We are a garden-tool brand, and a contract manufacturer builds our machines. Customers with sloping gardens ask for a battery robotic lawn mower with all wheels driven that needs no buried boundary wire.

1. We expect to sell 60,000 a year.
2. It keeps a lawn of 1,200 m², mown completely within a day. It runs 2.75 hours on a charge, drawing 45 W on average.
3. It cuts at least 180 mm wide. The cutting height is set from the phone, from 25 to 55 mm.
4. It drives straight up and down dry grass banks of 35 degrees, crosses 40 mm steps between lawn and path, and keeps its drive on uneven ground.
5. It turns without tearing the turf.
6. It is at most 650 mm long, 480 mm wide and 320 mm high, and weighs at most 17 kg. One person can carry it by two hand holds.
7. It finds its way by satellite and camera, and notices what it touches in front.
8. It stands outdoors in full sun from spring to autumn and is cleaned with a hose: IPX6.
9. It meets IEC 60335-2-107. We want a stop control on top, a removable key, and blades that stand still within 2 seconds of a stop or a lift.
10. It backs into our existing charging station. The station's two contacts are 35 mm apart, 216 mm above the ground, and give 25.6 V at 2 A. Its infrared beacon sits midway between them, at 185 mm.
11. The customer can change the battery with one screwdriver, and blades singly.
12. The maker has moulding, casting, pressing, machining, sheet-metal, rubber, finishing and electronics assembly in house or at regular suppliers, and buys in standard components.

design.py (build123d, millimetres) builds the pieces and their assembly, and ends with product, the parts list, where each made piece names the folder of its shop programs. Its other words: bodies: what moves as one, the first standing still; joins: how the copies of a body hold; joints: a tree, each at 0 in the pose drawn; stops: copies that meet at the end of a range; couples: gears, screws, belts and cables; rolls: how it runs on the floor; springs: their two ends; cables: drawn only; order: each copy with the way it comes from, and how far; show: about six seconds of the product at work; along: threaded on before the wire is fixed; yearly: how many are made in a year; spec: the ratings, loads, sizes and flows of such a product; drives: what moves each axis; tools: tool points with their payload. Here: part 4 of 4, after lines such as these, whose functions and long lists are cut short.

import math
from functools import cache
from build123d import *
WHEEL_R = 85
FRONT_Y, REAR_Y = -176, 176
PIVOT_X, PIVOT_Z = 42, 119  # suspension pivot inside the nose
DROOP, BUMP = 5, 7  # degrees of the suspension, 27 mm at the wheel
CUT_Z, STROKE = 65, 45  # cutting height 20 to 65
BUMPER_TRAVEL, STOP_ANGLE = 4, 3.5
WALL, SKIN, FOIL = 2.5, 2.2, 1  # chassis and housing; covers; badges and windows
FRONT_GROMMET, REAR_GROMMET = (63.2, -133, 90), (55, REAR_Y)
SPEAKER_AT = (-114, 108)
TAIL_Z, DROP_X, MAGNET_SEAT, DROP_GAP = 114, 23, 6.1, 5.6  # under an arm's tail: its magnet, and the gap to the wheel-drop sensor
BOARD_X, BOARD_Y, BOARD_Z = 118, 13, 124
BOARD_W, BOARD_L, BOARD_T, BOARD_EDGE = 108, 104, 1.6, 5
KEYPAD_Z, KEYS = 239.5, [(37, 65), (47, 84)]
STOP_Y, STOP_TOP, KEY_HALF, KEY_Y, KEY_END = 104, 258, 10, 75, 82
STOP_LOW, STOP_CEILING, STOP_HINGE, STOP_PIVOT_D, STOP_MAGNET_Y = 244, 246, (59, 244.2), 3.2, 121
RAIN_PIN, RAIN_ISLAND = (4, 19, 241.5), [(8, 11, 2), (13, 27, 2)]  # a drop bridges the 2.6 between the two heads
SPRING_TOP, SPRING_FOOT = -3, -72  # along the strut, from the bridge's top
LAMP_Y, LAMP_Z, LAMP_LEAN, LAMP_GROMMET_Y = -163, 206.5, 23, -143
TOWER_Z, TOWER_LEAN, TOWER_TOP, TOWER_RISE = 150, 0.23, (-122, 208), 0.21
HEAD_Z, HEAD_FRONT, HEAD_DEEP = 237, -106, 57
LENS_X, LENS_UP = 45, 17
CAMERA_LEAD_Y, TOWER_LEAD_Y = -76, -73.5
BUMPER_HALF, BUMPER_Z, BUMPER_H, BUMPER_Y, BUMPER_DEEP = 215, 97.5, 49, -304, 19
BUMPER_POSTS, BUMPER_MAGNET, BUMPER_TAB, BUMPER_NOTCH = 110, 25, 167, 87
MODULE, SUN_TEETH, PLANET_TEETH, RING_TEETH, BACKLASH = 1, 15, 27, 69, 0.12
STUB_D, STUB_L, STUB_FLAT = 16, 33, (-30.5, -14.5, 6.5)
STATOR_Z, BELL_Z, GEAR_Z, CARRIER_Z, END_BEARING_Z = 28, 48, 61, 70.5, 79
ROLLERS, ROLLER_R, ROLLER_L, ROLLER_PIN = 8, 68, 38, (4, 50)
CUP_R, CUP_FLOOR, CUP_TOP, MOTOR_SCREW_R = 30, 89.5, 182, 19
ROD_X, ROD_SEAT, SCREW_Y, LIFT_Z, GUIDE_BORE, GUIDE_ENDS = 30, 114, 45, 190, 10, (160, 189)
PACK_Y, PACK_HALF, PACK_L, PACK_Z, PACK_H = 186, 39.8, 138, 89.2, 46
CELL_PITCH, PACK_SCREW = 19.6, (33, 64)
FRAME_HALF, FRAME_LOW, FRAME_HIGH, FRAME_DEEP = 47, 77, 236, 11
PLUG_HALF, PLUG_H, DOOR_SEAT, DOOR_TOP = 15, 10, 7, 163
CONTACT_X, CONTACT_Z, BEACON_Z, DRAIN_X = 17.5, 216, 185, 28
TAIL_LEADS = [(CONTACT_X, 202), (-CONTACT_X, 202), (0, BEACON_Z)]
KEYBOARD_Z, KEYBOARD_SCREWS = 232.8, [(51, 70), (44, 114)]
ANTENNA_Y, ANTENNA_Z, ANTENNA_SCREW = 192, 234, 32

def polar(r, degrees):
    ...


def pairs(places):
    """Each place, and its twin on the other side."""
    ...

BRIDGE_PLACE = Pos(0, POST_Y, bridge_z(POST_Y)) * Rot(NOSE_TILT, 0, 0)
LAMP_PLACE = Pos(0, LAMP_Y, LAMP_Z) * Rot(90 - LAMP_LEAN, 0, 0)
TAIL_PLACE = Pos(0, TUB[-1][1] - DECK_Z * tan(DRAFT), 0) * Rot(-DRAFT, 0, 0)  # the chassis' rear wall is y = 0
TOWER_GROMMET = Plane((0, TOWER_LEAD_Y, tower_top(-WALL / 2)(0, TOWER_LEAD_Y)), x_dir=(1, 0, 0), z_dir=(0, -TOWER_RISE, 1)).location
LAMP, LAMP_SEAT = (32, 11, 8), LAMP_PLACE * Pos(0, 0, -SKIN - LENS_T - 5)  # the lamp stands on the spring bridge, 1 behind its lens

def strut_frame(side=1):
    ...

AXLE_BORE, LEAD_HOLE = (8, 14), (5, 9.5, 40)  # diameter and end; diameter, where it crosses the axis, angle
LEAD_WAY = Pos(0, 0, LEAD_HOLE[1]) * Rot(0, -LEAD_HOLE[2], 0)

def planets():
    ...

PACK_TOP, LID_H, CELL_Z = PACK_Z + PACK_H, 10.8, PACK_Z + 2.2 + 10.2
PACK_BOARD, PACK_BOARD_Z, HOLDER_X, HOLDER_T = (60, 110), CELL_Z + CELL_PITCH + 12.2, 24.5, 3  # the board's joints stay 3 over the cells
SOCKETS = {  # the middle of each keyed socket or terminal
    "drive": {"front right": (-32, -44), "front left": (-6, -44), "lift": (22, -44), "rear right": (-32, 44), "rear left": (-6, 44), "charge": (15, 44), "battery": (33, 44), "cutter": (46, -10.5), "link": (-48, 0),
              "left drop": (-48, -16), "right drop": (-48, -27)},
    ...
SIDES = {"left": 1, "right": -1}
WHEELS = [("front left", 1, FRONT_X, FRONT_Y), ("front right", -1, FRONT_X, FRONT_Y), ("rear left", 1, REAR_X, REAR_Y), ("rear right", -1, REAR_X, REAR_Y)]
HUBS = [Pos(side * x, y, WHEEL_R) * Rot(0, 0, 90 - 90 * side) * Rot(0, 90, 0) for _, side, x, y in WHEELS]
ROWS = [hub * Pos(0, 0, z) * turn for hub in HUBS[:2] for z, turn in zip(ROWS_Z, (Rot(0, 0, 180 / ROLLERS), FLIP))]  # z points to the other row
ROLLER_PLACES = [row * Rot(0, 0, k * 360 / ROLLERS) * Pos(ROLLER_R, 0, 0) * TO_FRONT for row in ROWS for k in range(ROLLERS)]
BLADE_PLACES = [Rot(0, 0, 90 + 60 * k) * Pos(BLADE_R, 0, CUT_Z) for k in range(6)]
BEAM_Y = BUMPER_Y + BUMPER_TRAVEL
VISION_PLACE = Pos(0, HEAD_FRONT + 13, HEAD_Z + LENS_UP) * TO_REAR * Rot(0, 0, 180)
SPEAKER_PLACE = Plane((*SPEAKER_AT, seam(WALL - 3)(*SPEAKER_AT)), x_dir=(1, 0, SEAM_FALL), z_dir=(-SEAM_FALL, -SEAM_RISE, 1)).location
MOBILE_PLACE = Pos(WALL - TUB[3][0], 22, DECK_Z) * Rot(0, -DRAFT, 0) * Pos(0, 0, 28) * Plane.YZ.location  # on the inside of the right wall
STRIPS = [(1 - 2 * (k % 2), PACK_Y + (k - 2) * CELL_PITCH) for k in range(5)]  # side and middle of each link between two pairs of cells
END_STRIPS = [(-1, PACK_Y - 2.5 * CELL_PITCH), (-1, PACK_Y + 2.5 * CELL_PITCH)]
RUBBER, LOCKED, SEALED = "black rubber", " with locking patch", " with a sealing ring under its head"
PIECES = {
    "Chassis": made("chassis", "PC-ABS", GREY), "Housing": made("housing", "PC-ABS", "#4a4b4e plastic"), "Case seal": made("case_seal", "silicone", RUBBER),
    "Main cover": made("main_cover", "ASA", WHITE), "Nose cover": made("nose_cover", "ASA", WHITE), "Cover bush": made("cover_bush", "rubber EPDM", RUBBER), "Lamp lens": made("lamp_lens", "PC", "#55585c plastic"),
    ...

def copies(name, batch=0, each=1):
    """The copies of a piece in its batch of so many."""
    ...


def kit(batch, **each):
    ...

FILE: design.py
def spot(place, *at):
    return [round(v, 3) for v in (place * Pos(*at)).position]


def way(place, *direction):
    return [round(v, 4) for v in (place * Pos(*direction)).position - place.position]


def hinge(name, on, at, axis, **more):
    return {"name": name, "type": "hinge", "on": on, "moves": name, "at": list(at), "axis": list(axis), **more}


def slide(name, at, axis, ends):
    return {"name": name, "type": "slide", "on": "frame", "moves": name, "at": list(at), "axis": list(axis), "range": ends}


def joined(how, to, *others):
    return [[other, to, how] for other in others]


def stop(joint, at, *between):
    return {"joint": joint, "at": at, "between": list(between)}


X, Y, Z = (1, 0, 0), (0, 1, 0), (0, 0, 1)
BODIES, JOINTS, JOINS, STOPS, COUPLES, DRIVES, SPRINGS = {"frame": []}, [], [], [], [], [], []

for k, (name, side) in enumerate(SIDES.items()):
    arm, knuckle = f"{name} arm", f"{name.capitalize()} knuckle-1"
    BODIES[arm] = [knuckle, *kit(k, Pivot_bush=2, Drop_magnet=1, Spring_foot=1, Bump_stop=1, Strut_washer=1, Strut_bolt=1, Stub_screw=1)]
    JOINTS.append(hinge(arm, "frame", (side * PIVOT_X, FRONT_Y, PIVOT_Z), (0, -side, 0), range=[-DROOP, BUMP], lifted=True))
    STOPS += [stop(arm, -DROOP, knuckle, f"Pivot pin-{k + 3}"), stop(arm, BUMP, f"Bump stop-{k + 1}", "Spring bridge-1")]
    SPRINGS.append({"copy": f"Spring-{k + 1}", "from": [arm, spot(strut_frame(side), 0, 0, SPRING_FOOT)], "to": ["frame", spot(strut_frame(side), 0, 0, SPRING_TOP)]})
    JOINS += joined("press", knuckle, *copies("Pivot bush", k, 2)) + joined("press", f"Spring foot-{k + 1}", f"Bump stop-{k + 1}")
    JOINS += joined("glue", knuckle, f"Drop magnet-{k + 1}") + joined("glue", "Pivot bracket-1", f"Drop sensor-{k + 1}")

# Hub motors: the carrier stands still, the rotor turns the sun, and the ring gear turns the wheel
for k, ((name, side, _, _), hub) in enumerate(zip(WHEELS, HUBS)):
    on, wheel, rotor, n = ["left arm", "right arm", "frame", "frame"][k], f"{name} wheel", f"{name} rotor", k + 1
    BODIES[on] += kit(k, Axle=1, Lead_seal=1, Lead_sleeve=1, Wheel_stator=1, Rotor_bearing_inner=2, Planet_pin=3, Planet_carrier=1, Hub_wave_washer=1, Hub_bearing_inner=1, End_bearing_inner=1)
    BODIES[wheel] = [f"Hub O-ring-{n}", *kit(k, Hub_shell=1, Ring_gear=1, Hub_seal=1, Hub_bearing_outer=1, End_cover=1, End_bearing_outer=1, Hub_screw=4, Wheel_cover=1, Trim_ring=1, Wheel_screw=6)]
    BODIES[wheel] += kit(k, Roller_carrier=2, Roller_clamp=2, Star_screw=8, Roller_pin=2 * ROLLERS) if k < 2 else kit(k - 2, Rim=1, Tyre=1)
    BODIES[rotor] = kit(k, Rotor_bell=1, Wheel_magnets=1, Rotor_bearing_outer=2, Sun=1)
    JOINTS += [hinge(wheel, on, spot(hub, 0, 0, 50), X), hinge(rotor, on, spot(hub, 0, 0, BELL_Z + 5), X)]
    for j, (copy, at) in enumerate(zip(copies("Planet", k, 3), planets())):
        BODIES[f"{name} planet {j + 1}"] = [copy]
        JOINTS.append(hinge(f"{name} planet {j + 1}", on, spot(hub, *at, GEAR_Z + 4), X))
        COUPLES.append({"follows": f"{name} planet {j + 1}", "drive": wheel, "ratio": RING_TEETH / PLANET_TEETH, "between": [copy, f"Ring gear-{n}"]})
    COUPLES.append({"follows": rotor, "drive": f"{name} planet 1", "ratio": -PLANET_TEETH / SUN_TEETH, "between": [f"Sun-{n}", f"Planet-{3 * k + 1}"]})
    DRIVES.append({"joint": wheel, "by": [f"Wheel stator-{n}", f"Wheel magnets-{n}"], "rated": 3, "peak": 5.8, "speed": 360})
    JOINS += joined("press", f"Axle-{n}", *kit(k, Lead_seal=1, Lead_sleeve=1, Wheel_stator=1)) + joined("glue", f"Axle-{n}", *copies("Rotor bearing inner", k, 2))  # with retaining compound
    JOINS += joined("press", f"Hub shell-{n}", *kit(k, Hub_seal=1, Hub_bearing_outer=1)) + joined("press", f"End cover-{n}", f"End bearing outer-{n}")
    JOINS += joined("press", f"Rotor bell-{n}", *kit(k, Rotor_bearing_outer=2, Sun=1)) + joined("glue", f"Rotor bell-{n}", f"Wheel magnets-{n}")
    JOINS += joined("press", f"Planet carrier-{n}", *copies("Planet pin", k, 3)) + joined("glue", f"Wheel cover-{n}", f"Trim ring-{n}")

for k, place in enumerate(ROLLER_PLACES):
    BODIES[f"roller {k + 1}"] = kit(k, Roller=1, Roller_core=1)
    JOINTS.append(hinge(f"roller {k + 1}", f"{WHEELS[k // (2 * ROLLERS)][0]} wheel", spot(place, 0, 0, 0), way(place, *Z)))
    JOINS.append([*kit(k, Roller=1, Roller_core=1), "overmould"])

# Cutter, lift, bumper and stop button. The disc is keyed to its shaft by a flat.
# Struck at a corner, the bumper's face does not slide square but rocks on its posts
BODIES["lift"] = kit(0, Motor_cup=1, Cutter_motor=1, Motor_screw=4, Shaft_seal=1, Guide_bush=4, Lead_nut=1, Nut_screw=2, Home_magnet=1)
BODIES["lead screw"] = ["Lead screw-1"]
BODIES["disc"] = kit(0, Disc=1, Disc_hub=1, Disc_screw=3, Shaft_washer=1, Shaft_screw=1, Cutter_shaft=1, Blade_insert=6, Blade_screw=6)
BODIES["bumper"] = kit(0, Bumper_face=1, Bumper_washer=2, Bumper_screw=2, Bumper_magnet=2)
BODIES["stop button"] = kit(0, Stop_cap=1, Stop_magnet=1)
JOINTS += [slide("lift", (0, 0, CUP_TOP - 9), Z, [-STROKE, 0]), hinge("lead screw", "frame", (0, SCREW_Y, LIFT_Z + 5), Z), hinge("disc", "lift", (0, 0, CUP_FLOOR + 20), Z),
           slide("bumper", (0, BEAM_Y, BUMPER_Z), Y, [0, BUMPER_TRAVEL]), hinge("stop button", "frame", (0, *STOP_HINGE), (-1, 0, 0), range=[0, STOP_ANGLE])]
for k, place in enumerate(BLADE_PLACES):
    BODIES[f"blade {k + 1}"] = [f"Blade-{k + 1}"]
    JOINTS.append(hinge(f"blade {k + 1}", "disc", spot(place, 0, 0, 0.3), Z))
STOPS += [stop("lift", 0, "Guide bush-1", "Lift bridge-1"), stop("lift", -STROKE, "Guide bush-2", "Chassis-1"), stop("bumper", 0, "Bumper washer-1", "Bumper beam-1"),
          stop("bumper", BUMPER_TRAVEL, "Bumper face-1", "Bumper beam-1"), stop("stop button", 0, "Stop cap-1", "Keypad-1"), stop("stop button", STOP_ANGLE, "Stop cap-1", "Housing-1")]
COUPLES.append({"follows": "lead screw", "drive": "lift", "ratio": -360 / 2, "between": ["Lead screw-1", "Lead nut-1"], "unit": True})
DRIVES += [{"joint": "disc", "by": ["Cutter motor-1", "Cutter shaft-1"], "rated": 0.3, "peak": 0.5, "speed": 2800 * 6}, {"joint": "lift", "by": ["Lift motor-1", "Lead screw-1"], "rated": 80, "peak": 120, "speed": 5}]
SPRINGS += [{"copy": f"Bumper spring-{k + 1}", "from": ["frame", [x, BEAM_Y, BUMPER_Z]], "to": ["bumper", [x, BUMPER_Y - BUMPER_DEEP + WALL, BUMPER_Z]]} for k, x in enumerate((BUMPER_POSTS, -BUMPER_POSTS))]
SPRINGS.append({"copy": "Stop spring-1", "from": ["frame", [0, STOP_Y, KEYPAD_Z]], "to": ["stop button", [0, STOP_Y, STOP_TOP - 2]]})

JOINS += [
    *joined("press", "Chassis-1", *kit(0, Bumper_insert=2, Guide_rod=1, Grommet=4, Small_grommet=3)),
    *joined("clamp", "Cutter boot-1", "Chassis-1", "Collar tie-1", "Cuff tie-1"), *joined("glue", "Chassis-1", *copies("Boot", 0, 2)), *[[*kit(k, Boot_tie=1, Boot=1), "clamp"] for k in range(2)],
    *joined("glue", "Chassis-1", *kit(0, Badge=2, Bumper_sensor=2, Speaker=1, Mobile_antenna=1, Bay_plug=1, Vent=1, Tail_frame=1)),
    *joined("press", "Housing-1", "Case seal-1", "Grommet-5", "Small grommet-4", *copies("Cover bush", 0, 9)), ["Grommet-6", "Camera housing-1", "press"],
    *joined("press", "Main cover-1", *copies("Cover bush", 0, 6)), *joined("press", "Nose cover-1", *copies("Cover bush", 2, 3)),
    *joined("glue", "Housing-1", *kit(0, Keypad=1, Key_keeper=1, Rain_pin=2, Tail_stud=2)), ["Lamp lens-1", "Nose cover-1", "glue"], ["Headlight-1", "Spring bridge-1", "glue"],
    ["Stop magnet-1", "Stop cap-1", "glue"], ["Key magnet-1", "Safety key-1", "glue"], ["Key magnet-1", "Key keeper-1", "magnet"], *joined("glue", "Spring bridge-1", *copies("Post cap", 0, 2)),
    ["Camera window-1", "Camera housing-1", "glue"], ["Camera cap-1", "Camera housing-1", "snap"], *joined("solder", "Vision board-1", *kit(0, Lens=2, Indicator=1)),
    *joined("glue", "Camera window-1", *kit(0, Lens=2, Indicator=1)),
    *joined("glue", "Bumper face-1", *copies("Bumper magnet", 0, 2)), ["Left grip-1", "Left guard-1", "glue"], ["Right grip-1", "Right guard-1", "glue"],
    ["Tyre-1", "Rim-1", "overmould"], ["Tyre-2", "Rim-2", "overmould"],
    *joined("press", "Disc-1", *copies("Blade insert", 0, 6)), *joined("press", "Motor cup-1", *kit(0, Shaft_seal=1, Guide_bush=4)), ["Home magnet-1", "Motor cup-1", "glue"], ["Home sensor-1", "Lift bridge-1", "glue"],
    *[[f"Cell-{2 * k + j + 1}", f"Cell link-{k + 1}", "weld"] for k in range(5) for j in range(4)], *joined("weld", "End link-1", "Cell-1", "Cell-2"), *joined("weld", "End link-2", "Cell-11", "Cell-12"),
    *joined("glue", "Cell holder-1", *copies("Cell", 0, 12)), *joined("glue", "Cell holder-2", *copies("Cell", 0, 12)),
    *joined("glue", "Cell liner-1", "Cell-2", "Cell-12"), ["Latch-1", "Tail frame-1", "snap"], *joined("glue", "Tail frame-1", *kit(0, Contact=2, Beacon_window=1)), ["Beacon receiver-1", "Beacon window-1", "glue"],
]

# ---------------------------------------------------------------- Order of assembly

DOWN, AHEAD = (0, 0, -1), (0, -1, 0)


def put(names, direction=Z, travel=160, **more):
    return {"put": [names] if isinstance(names, str) else names, "from": list(direction), "travel": travel, **more}


def tied(*names):
    return {"put": list(names), "in_place": "tied"}


def group(name, first, *steps):
    return {"group": name, "steps": [{"put": [first] if isinstance(first, str) else first}, *steps]}


def fit(name, first, steps, direction=Z, travel=200):
    """A group that is built aside, and its way in."""
    return [group(name, first, *steps), put(f"@{name}", direction, travel)]

def wheel_steps(k):
    name, out, inward, n = WHEELS[k][0], way(HUBS[k], *Z), way(HUBS[k], *DOWN), k + 1
    bearings = [put([f"Rotor bearing inner-{2 * k + j}", f"Rotor bearing outer-{2 * k + j}"], inward, 50) for j in (2, 1)]
    rotor = fit(f"{name} rotor", f"Rotor bell-{n}", [put(f"Sun-{n}", out, 30), *bearings, put(f"Wheel magnets-{n}", inward, 40)], out, 80)
    carrier = fit(f"{name} carrier", f"Planet carrier-{n}", [put(copies("Planet", k, 3), inward, 20), put(copies("Planet pin", k, 3), inward, 30)], out, 40)
    steps = [put(kit(k, Hub_bearing_inner=1, Hub_bearing_outer=1), out, 80)]
    steps += fit(f"{name} axle", f"Axle-{n}", [put(f"Lead sleeve-{n}", way(HUBS[k] * LEAD_WAY, *Z), 20), put(f"Wheel stator-{n}", out, 70), *rotor, *carrier], out, 120)
    steps += [put(f"Ring gear-{n}", out, 40), put(f"Hub wave washer-{n}", out, 20)]
    steps += fit(f"{name} end cover", f"End cover-{n}", [put(f"Hub O-ring-{n}", inward, 15), put(kit(k, End_bearing_inner=1, End_bearing_outer=1), inward, 25)], out, 30)
    steps += [put(copies("Hub screw", k, 4), out, 30), put(f"Hub seal-{n}", inward, 50), put(f"Lead seal-{n}", inward, 15)]  # then the lead gets its plug, and the motor is tested
    if k < 2:
        for row in (2 * k, 2 * k + 1):
            up = way(ROWS[row], *Z)
            rollers = [step for j in range(row * ROLLERS, (row + 1) * ROLLERS)
                       for step in fit(f"roller {j + 1}", f"Roller core-{j + 1}", [put(f"Roller-{j + 1}", way(ROLLER_PLACES[j], *Z), 40), put(f"Roller pin-{j + 1}", way(ROLLER_PLACES[j], *Z), 50)], up, 45)]
            steps += fit(f"row {row + 1}", f"Roller clamp-{row + 1}", [*rollers, put(f"Roller carrier-{row + 1}", up, 30), put(copies("Star screw", row, 4), way(ROWS[row], *DOWN), 30)], out, 90)
    else:
        steps += fit(f"{name} tyre", f"Rim-{k - 1}", [put(f"Tyre-{k - 1}", out, 100)], out, 100)
    steps += [put(f"Wheel cover-{n}", out, 30), put(f"Trim ring-{n}", out, 15), put(copies("Wheel screw", k, 6), out, 30)]
    return group(f"{name} wheel", f"Hub shell-{n}", *steps)


def arm_steps(k, name, side):
    bushes = [put(f"Pivot bush-{2 * k + 1}", AHEAD, 30), put(f"Pivot bush-{2 * k + 2}", Y, 50), put(f"Drop magnet-{k + 1}", DOWN, 60)]
    return [put(f"Boot-{k + 1}", (side, 0, 0), 170), *fit(f"{name} arm", f"{name.capitalize()} knuckle-1", bushes, (side, 0, 0))]


def strut_steps(k, name, side):
    up, down = way(strut_frame(side), *Z), way(strut_frame(side), *DOWN)
    return [*fit(f"{name} strut", f"Spring foot-{k + 1}", [put(f"Bump stop-{k + 1}", up, 30), put(f"Spring-{k + 1}", up, 50)], down),
            put(f"Strut washer-{k + 1}", Y, 12), put(f"Strut bolt-{k + 1}", Y, 22)]


TAIL_OUT, TAIL_IN, LAMP_IN = way(TAIL_PLACE, *Y), way(TAIL_PLACE, *AHEAD), way(LAMP_PLACE, *DOWN)
ORDER = [
    {"put": ["Chassis-1"]}, put(copies("Bumper insert", 0, 2), DOWN, 40),
    put("Badge-1", X, 20), put("Badge-2", (-1, 0, 0), 20), put(kit(0, Bumper_sensor=2, Speaker=1, Vent=1)), put("Mobile antenna-1", X, 15), put(kit(0, Bay_plug=1, Small_grommet=3), Y),
    put("Pivot bracket-1"), put(kit(0, Bracket_screw=4, Drop_sensor=2)), *[step for k, side in enumerate(SIDES.items()) for step in arm_steps(k, *side)],
    {"put": copies("Pivot pin", 0, 4), "path": [[0, -32, 0], [0, 0, 130]]}, put(copies("Pivot clip", 0, 4)), tied(*copies("Boot tie", 0, 2)),
    *fit("tail", "Tail frame-1", [put(copies("Contact", 0, 2), TAIL_OUT, 20), *fit("beacon", "Beacon window-1", [put("Beacon receiver-1", TAIL_IN, 10)], TAIL_OUT, 20)], TAIL_OUT, 30),
    put(copies("Frame screw", 0, 4), TAIL_IN, 30),
    # cutter and lift
    put("Cutter boot-1"), tied("Collar tie-1"), put(copies("Guide rod", 0, 2)),
    *fit("cutter", "Motor cup-1", [put(kit(0, Cutter_motor=1, Cutter_shaft=1)), put("Shaft seal-1", DOWN, 20), put(copies("Motor screw", 0, 4), DOWN, 30),
                                   put(["Guide bush-1", "Guide bush-3", "Lead nut-1", "Home magnet-1"], Z, 20), put(["Guide bush-2", "Guide bush-4"], DOWN, 110), put(copies("Nut screw", 0, 2), Z, 20)]),
    tied("Cuff tie-1"), *fit("lift bridge", "Lift bridge-1", [put(kit(0, Lift_motor=1, Lead_screw=1), Z, 90), put(kit(0, Stepper_screw=4, Home_sensor=1), DOWN, 80)]), put(copies("Lift screw", 0, 4)),
    put(kit(0, Drive_board=1, Main_board=1)), put(copies("Board screw", 0, 8)),
    # wheels; their plugs pass the bare holes, the split grommets are closed round the leads and pressed in, and the leads are plugged in
    *[wheel_steps(k) for k in range(4)],
    *fit("rear axle", "Axle housing-1", [put(["@rear left wheel"]), put(["@rear right wheel"]), put(copies("Axle cap", 0, 2)), put(copies("Cap screw", 0, 4), Z, 110), put(copies("Clamp screw", 0, 4), DOWN, 110)], DOWN),
    put(copies("Axle screw", 0, 4), DOWN, 100), put("@front left wheel", X), put("@front right wheel", (-1, 0, 0)), put(copies("Stub screw", 0, 2), DOWN, 100),
    *[{"put": [f"Grommet-{k + 1}"], "path": [[-12 * side, 0, 0], [0, 0, 130]]} for k, side in enumerate(SIDES.values())], put(["Grommet-3", "Grommet-4"]),
    # housing with its keys, lamp and camera; it stands beside the chassis while their leads are plugged in. Then the covers
    *fit("housing", "Housing-1", [
        put("Case seal-1", DOWN), put(kit(0, Keypad_board=1, Antenna=1), DOWN), put(kit(0, Keypad_screw=4, Antenna_screw=2), DOWN),
        put("Grommet-5", way(TOWER_GROMMET, *Z), 60), put(["Small grommet-4", *kit(0, Rain_pin=2, Tail_stud=2, Cover_bush=9)]),
        put("Spring bridge-1"), put(copies("Bridge screw", 0, 4)), put(copies("Post cap", 0, 2), way(BRIDGE_PLACE, *Z)), put("Headlight-1", Z, 60),
        put(["Stop spring-1", "Key keeper-1"], Z, 40), *fit("stop button", "Stop cap-1", [put("Stop magnet-1", DOWN, 10)], Z, 40), put("Keypad-1", Z, 50),
        *fit("camera", "Camera housing-1", [put("Grommet-6", DOWN, 15), *fit("vision", "Vision board-1", [put(kit(0, Lens=2, Indicator=1), AHEAD, 20)], AHEAD, 30), put(copies("Vision screw", 0, 2), AHEAD, 30),
                                            put("Camera window-1", AHEAD, 15), put("Pedestal-1", DOWN, 30), put(copies("Camera screw", 0, 4), DOWN, 60)]),
        put(copies("Pedestal screw", 0, 4)), put("Camera cap-1", Z, 40)]),
    put(copies("Case screw", 0, 4), DOWN, 200), put(copies("Top screw", 0, 8)), put("Main cover-1"),
    *fit("nose cover", "Nose cover-1", [put("Lamp lens-1", LAMP_IN, 80)]),
    *[step for k, side in enumerate(SIDES.items()) for step in strut_steps(k, *side)],
    # underside
    *fit("bumper", "Bumper beam-1", [put(copies("Bumper spring", 0, 2), AHEAD, 30), *fit("bumper face", "Bumper face-1", [put(copies("Bumper magnet", 0, 2), Y, 10)], AHEAD, 50),
                                     put(copies("Bumper washer", 0, 2), Y, 60), put(copies("Bumper screw", 0, 2), Y, 70)], DOWN, 80),
    put(kit(0, Nose_plate=1, Deck_shield=1), DOWN, 80), put(kit(0, Bumper_bolt=2, Plate_screw=4, Shield_screw=4), DOWN, 80),
    put("Disc hub-1", DOWN, 50), put("Shaft washer-1", DOWN, 50), put("Shaft screw-1", DOWN, 50),
    *fit("disc", "Disc-1", [put(copies("Blade insert", 0, 6), DOWN, 15), put(copies("Blade", 0, 6), DOWN, 10), put(copies("Blade screw", 0, 6), DOWN, 15)], DOWN, 50), put(copies("Disc screw", 0, 3), DOWN, 50),
    put(kit(0, Left_guard=1, Right_guard=1), DOWN, 130), put(copies("Guard screw", 0, 6), DOWN, 110), put("Left grip-1", X, 50), put("Right grip-1", (-1, 0, 0), 50),
    # battery
    *fit("battery", "Pack case-1", [
        *fit("cells", copies("Cell holder", 0, 2), [put(copies("Cell", 0, 12), X, 80), put([f"Cell link-{n}" for n in (1, 3, 5)], X, 10), put(["Cell link-2", "Cell link-4", *copies("End link", 0, 2)], (-1, 0, 0), 10)], Z, 60),
        put("Cell liner-1", Z, 30), put(kit(0, Pack_board=1, Pack_socket=1), Z, 30), put("Pack lid-1", Z, 20), put(kit(0, Pack_screw=4, Latch=1), Z, 30), put(copies("Latch screw", 0, 2), Z, 20)], Y),
    put("Door gasket-1", TAIL_OUT, 20), put("Battery door-1", TAIL_OUT, 20), put(copies("Door screw", 0, 4), TAIL_OUT, 30),
    *fit("safety key", "Safety key-1", [put("Key magnet-1", DOWN, 10)], Z, 60),
]

# ---------------------------------------------------------------- Cables

def lead(d, *stops):
    """A cable through corners (x, y, z) on the frame or (body, x, y, z), each rounded to 3.3 diameters."""
    bodies, spots = [s[0] if len(s) > 3 else "frame" for s in stops], [Vector(*s[-3:]) for s in stops]
    ways = [(b - a).normalized() for a, b in zip(spots, spots[1:])]
    through = [(bodies[0], spots[0], ways[0])]
    for body, p, a, b in zip(bodies[1:], spots[1:], ways, ways[1:]):
        half = math.acos(min(a.dot(b), 1)) / 2
        run, bulge = 3.3 * d * math.tan(half), 3.3 * d * (1 / math.cos(half) - 1)
        through += [(body, p - a * run, a), (body, p + (b - a).normalized() * bulge, (a + b).normalized()), (body, p + b * run, b)] if run > 0.5 else [(body, p, a)]
    through.append((bodies[-1], spots[-1], ways[-1]))
    return {"d": d, "finish": RUBBER, "through": [[body, [round(v, 2) for v in p], [round(v, 3) for v in to]] for body, p, to in through]}


def into(board, socket, high, aside=0, tall=7):
    """The last two corners of a lead that comes down into its socket."""
    x, y = SOCKETS[board][socket]
    return [(x + aside + (BOARD_X if board == "drive" else -BOARD_X), y + BOARD_Y, z) for z in (high, BOARD_Z + BOARD_T + tall)]


def hub_lead(k, body):
    """From the winding through the slanting hole, and along the axle's bore to its end."""
    out, up = polar(21, LEAD_HOLE[2])[::-1]
    return [(body, *spot(HUBS[k], *at)) for at in ((-out, 0, LEAD_HOLE[1] + up), (0, 0, LEAD_HOLE[1]), (0, 0, -STUB_L))]


def front_lead(k, side):
    y, z = FRONT_GROMMET[1:]
    return [*hub_lead(k, ["left arm", "right arm"][k]), (side * 67, FRONT_Y, WHEEL_R), (side * 67, -158, 86), (side * 83.6, y - 2.7, z), (side * 43, y + 2.3, z), (side * 36, -126, 150)]


def rear_lead(k, side):
    return [*hub_lead(k, "frame"), (side * REAR_GROMMET[0], REAR_Y, WHEEL_R)]


def under_keypad(socket, low):
    return [(*SOCKETS["keypad"][socket], z) for z in (low, KEYBOARD_Z - 5)]


def onto_pack(pad, high):
    x, y = SOCKETS["pack"][pad]
    return [(x, y + PACK_Y, z) for z in (high, PACK_BOARD_Z + BOARD_T)]


# Supply: twelve 18650 cells, 6S2P, 21.6 V 6.1 Ah, welded to their links; the pack board guards them by a 20 A fuse, two MOSFETs and a thermistor.
#   Its monitor wakes from the shipping state by a key under the lid's pinhole, or by itself in the dock.
# Rails: battery 21.6 V, fused at 15 A on the drive board (battery lead); motor rail 21.6 V 12 A behind the stop relay;
#   logic 21.6 V, fused at 2 A, behind a MOSFET that the power key or the dock turns on and the controller holds (link lead): off, no converter is fed;
#   3.3 V 2 A on the drive board; 5 V 3 A, 3.3 V 2 A and 3.8 V 2 A on the main board; 3.3 V and 1.1 V on the vision board;
#   charging 25.6 V 2 A from the dock by the tail contacts, through a fuse and a diode.
# Wheel motors: a DRV8313 each, with a shunt that the controller reads and that limits it to 2.5 A; phases, three Hall sensors and thermistor share one lead.
#   They brake by their current, which returns to the battery.
# Cutter motor, 7 A peak: three BTN8982 half bridges; phases, Hall sensors and thermistor in the cutter lead. Lift stepper, 1.3 A: TMC2226, lift lead.
# Home switch, the bumper's two linear Hall sensors, docking receiver, headlight, speaker, both antennas and camera: a socket each on the main board.
# Rain pins and keys: keypad board, keypad lead. Tilt: the inertial sensor on the main board.
# Lifting: a magnet under each front arm's tail leaves its drop sensor, from 28 mT on the lawn to 17 with the wheel hanging; a lead each to the drive board.
#   With both wheels hanging, or a lead open, its controller brakes the disc; up a steep bank, where the arms hang anyway, it goes by the wheels' current.
# Safety key and stop button: on the keypad board the run line is raised only while the key's Hall switch is on and the button's linear Hall sensor reads
#   its magnet at rest; a second sensor reports the button to the controller. Through the keypad and link leads the line holds the stop relay, which cuts
#   the motor rail. Once it has dropped, a flip-flop keeps the relay open until the start key is pressed; the controller reads the rail, and so finds a welded contact.
#   Across the relay, 220 ohms charge the rail's capacitors before it closes, and keep the drivers awake to brake when it has opened; they pass too little to drive.
# The housing's four leads each lie in a spare loop over the main board, long enough to be plugged in while the housing stands on its edge beside the chassis.
PACK_WIRE_Z = PACK_TOP + 7
CABLES = [
    lead(4, *front_lead(0, 1), (40, -84, 160), (112, -62, 160), *into("drive", "front left", 160)),
    lead(4, *front_lead(1, -1), (-30, -76, 150), (86, -62, 150), *into("drive", "front right", 150)),
    lead(4, *rear_lead(2, 1), (REAR_GROMMET[0], REAR_Y, 160), (68, 78, 160), *into("drive", "rear left", 160)),
    lead(4, *rear_lead(3, -1), (-REAR_GROMMET[0], REAR_Y, 148), (-REAR_GROMMET[0], 96, 148), (50, 92, 148), *into("drive", "rear right", 148)),
    lead(5, ("lift", 0, -10, CUP_FLOOR + 58), (0, -10, 217), (68, -10, 211), (92, -8, 136), (128, -4, 176), *into("drive", "cutter", 166)),
    lead(3, (21.2, SCREW_Y, 218), (66, 40, 214), (104, 14, 186), (122, -31, 152), *into("drive", "lift", 148)),
    lead(5, (0, 109, PACK_TOP - PLUG_H / 2), (0, 80, PACK_TOP - PLUG_H / 2), (30, 79, 176), (104, 68, 176), *into("drive", "battery", 174)),
    *[lead(2.5, spot(TAIL_PLACE, x, 6, CONTACT_Z - 13.8), (x, 240, z), (x, 150, z), (90 + x / 4, 90, 196 + x / 6), *into("drive", "charge", 188 + x / 6, x / 10)) for x, z in TAIL_LEADS[:2]],
    lead(5, *into("drive", "link", 186)[::-1], (66, 102, 186), (-66, 102, 186), *into("main", "link", 186)),
    lead(2.5, spot(TAIL_PLACE, 0, FRAME_DEEP - 6, BEACON_Z), (0, 130, BEACON_Z), (-70, 112, 172), (-86, 72, 172), *into("main", "beacon", 172)),
    lead(4, *under_keypad("link", 200)[::-1], (-80, 80, 200), (-84, -16, 196), (-140, -16, 182), (-140, 40, 182), *into("main", "keypad", 178)),
    *[lead(1.5, (x, y, z - 16), (x, y, 212), (SOCKETS["keypad"][f"{name} rain"][0], y - 1, 212), *under_keypad(f"{name} rain", 212)) for (x, y, z), name in zip(pairs([RAIN_PIN]), SIDES)],
    lead(2.5, (0, ANTENNA_Y - 20, ANTENNA_Z - 1.6), (0, ANTENNA_Y - 20, 218), (-90, 110, 208), (-96, 0, 206), (-128, 0, 196), *into("main", "antenna", 196, tall=1.5)),
    lead(1.2, spot(MOBILE_PLACE, 0, 0, 0.3), (-180, 22, 134), *into("main", "mobile", 142, tall=1.5)),
    lead(2, spot(SPEAKER_PLACE, 0, 0, 6), (*SPEAKER_AT, 198), *into("main", "speaker", 190)),
    lead(4, spot(VISION_PLACE, *SOCKETS["vision"]["link"], BOARD_T), (0, CAMERA_LEAD_Y, HEAD_Z + LENS_UP + 6), spot(TOWER_GROMMET, 0, 0, (TOWER_LEAD_Y - CAMERA_LEAD_Y) * math.hypot(1, 1 / TOWER_RISE)),
         spot(TOWER_GROMMET, 0, 0, -42), (-70, -64, 172), (-140, -26, 168), (-140, 40, 166), (-88, 40, 166), *into("main", "camera", 164)),
    lead(2.5, spot(LAMP_SEAT, 0, 0, -LAMP[2] / 2), (0, LAMP_GROMMET_Y, 198), (0, LAMP_GROMMET_Y, 164), (-10, -96, 166), (-84, -72, 162), (-150, -40, 154), (-150, 36, 152), (-106, 36, 152), *into("main", "lamp", 152)),
    *[lead(2, (side * (DROP_X - 5), FRONT_Y, 105), (side * 10, FRONT_Y, 105), (side * 10, FRONT_Y, 152), (side * 10, -110, 152), (57 - 3 * side, -58, 174 - 2 * side), *into("drive", f"{name} drop", 174 - 2 * side)) for name, side in SIDES.items()],
    *[lead(2, (side * (BUMPER_MAGNET - 5), -273.9, BUMPER_Z), (side * 5, -273.9, BUMPER_Z), (side * 5, -235, 104), (side * 5, -205, 140), (side * 5 - 6, -100 - 4 * side, 140 + 2 * side),
           (-100, -61, 141 + 2 * side), *into("main", f"{name} bumper", 144)) for name, side in SIDES.items()],
    lead(2, (-5, -36, LIFT_Z - 1.5), (-22, -36, LIFT_Z - 3), (-34, -50, 184), (-62, -44, 180), *into("main", "home", 176)),
    *[lead(2, (side * 33.6, y, CELL_Z + CELL_PITCH + 2), (side * 33.6, y, PACK_WIRE_Z), *onto_pack(pad, PACK_WIRE_Z)) for (side, y), pad in zip(END_STRIPS, ("cells plus", "cells minus"))],
    *[lead(1, (side * 33.1, y, CELL_Z + CELL_PITCH + 2), (side * 33.1, y, PACK_TOP + 4), *onto_pack(f"tap {k + 1}", PACK_TOP + 4)) for k, (side, y) in enumerate(STRIPS)],
    *[lead(2, (SOCKETS["pack"][pad][0], 123, PACK_TOP), (SOCKETS["pack"][pad][0], 123, PACK_WIRE_Z), *onto_pack(pad, PACK_WIRE_Z)) for pad in ("plus", "minus")],
]

product = {
    "name": "All-wheel-drive robotic lawn mower", "yearly": 60000, "pieces": PIECES, "bodies": BODIES, "joins": JOINS, "joints": JOINTS, "stops": STOPS, "couples": COUPLES,
    "springs": SPRINGS, "drives": DRIVES, "tools": [{"on": "Disc-1", "at": [0, 0, CUT_Z], "payload_kg": 0}],
    "rolls": {"along": list(AHEAD), "wheels": [["front left wheel", *copies("Roller", 0, 2 * ROLLERS)], ["front right wheel", *copies("Roller", 1, 2 * ROLLERS)], ["rear left wheel", "Tyre-1"], ["rear right wheel", "Tyre-2"]]},
    "cables": CABLES, "order": ORDER,
    "show": [{"move": {"lift": -35, "disc": -720}, "seconds": 1.5}, {"move": {"roll": 530, "disc": -3600}, "seconds": 2.5, "steady": True},
             {"move": {"bumper": BUMPER_TRAVEL}, "seconds": 0.5}, {"move": {"roll": 200, "bumper": 0, "lift": 0, "disc": -4320}, "seconds": 1.5}],
    "spec": {"size": [430, 584, 282], "grams": 15000, "volts": 21.6, "watts": 45, "run_hours": 2.75, "ip": 6},  # IPX6; the mean power while it mows
}
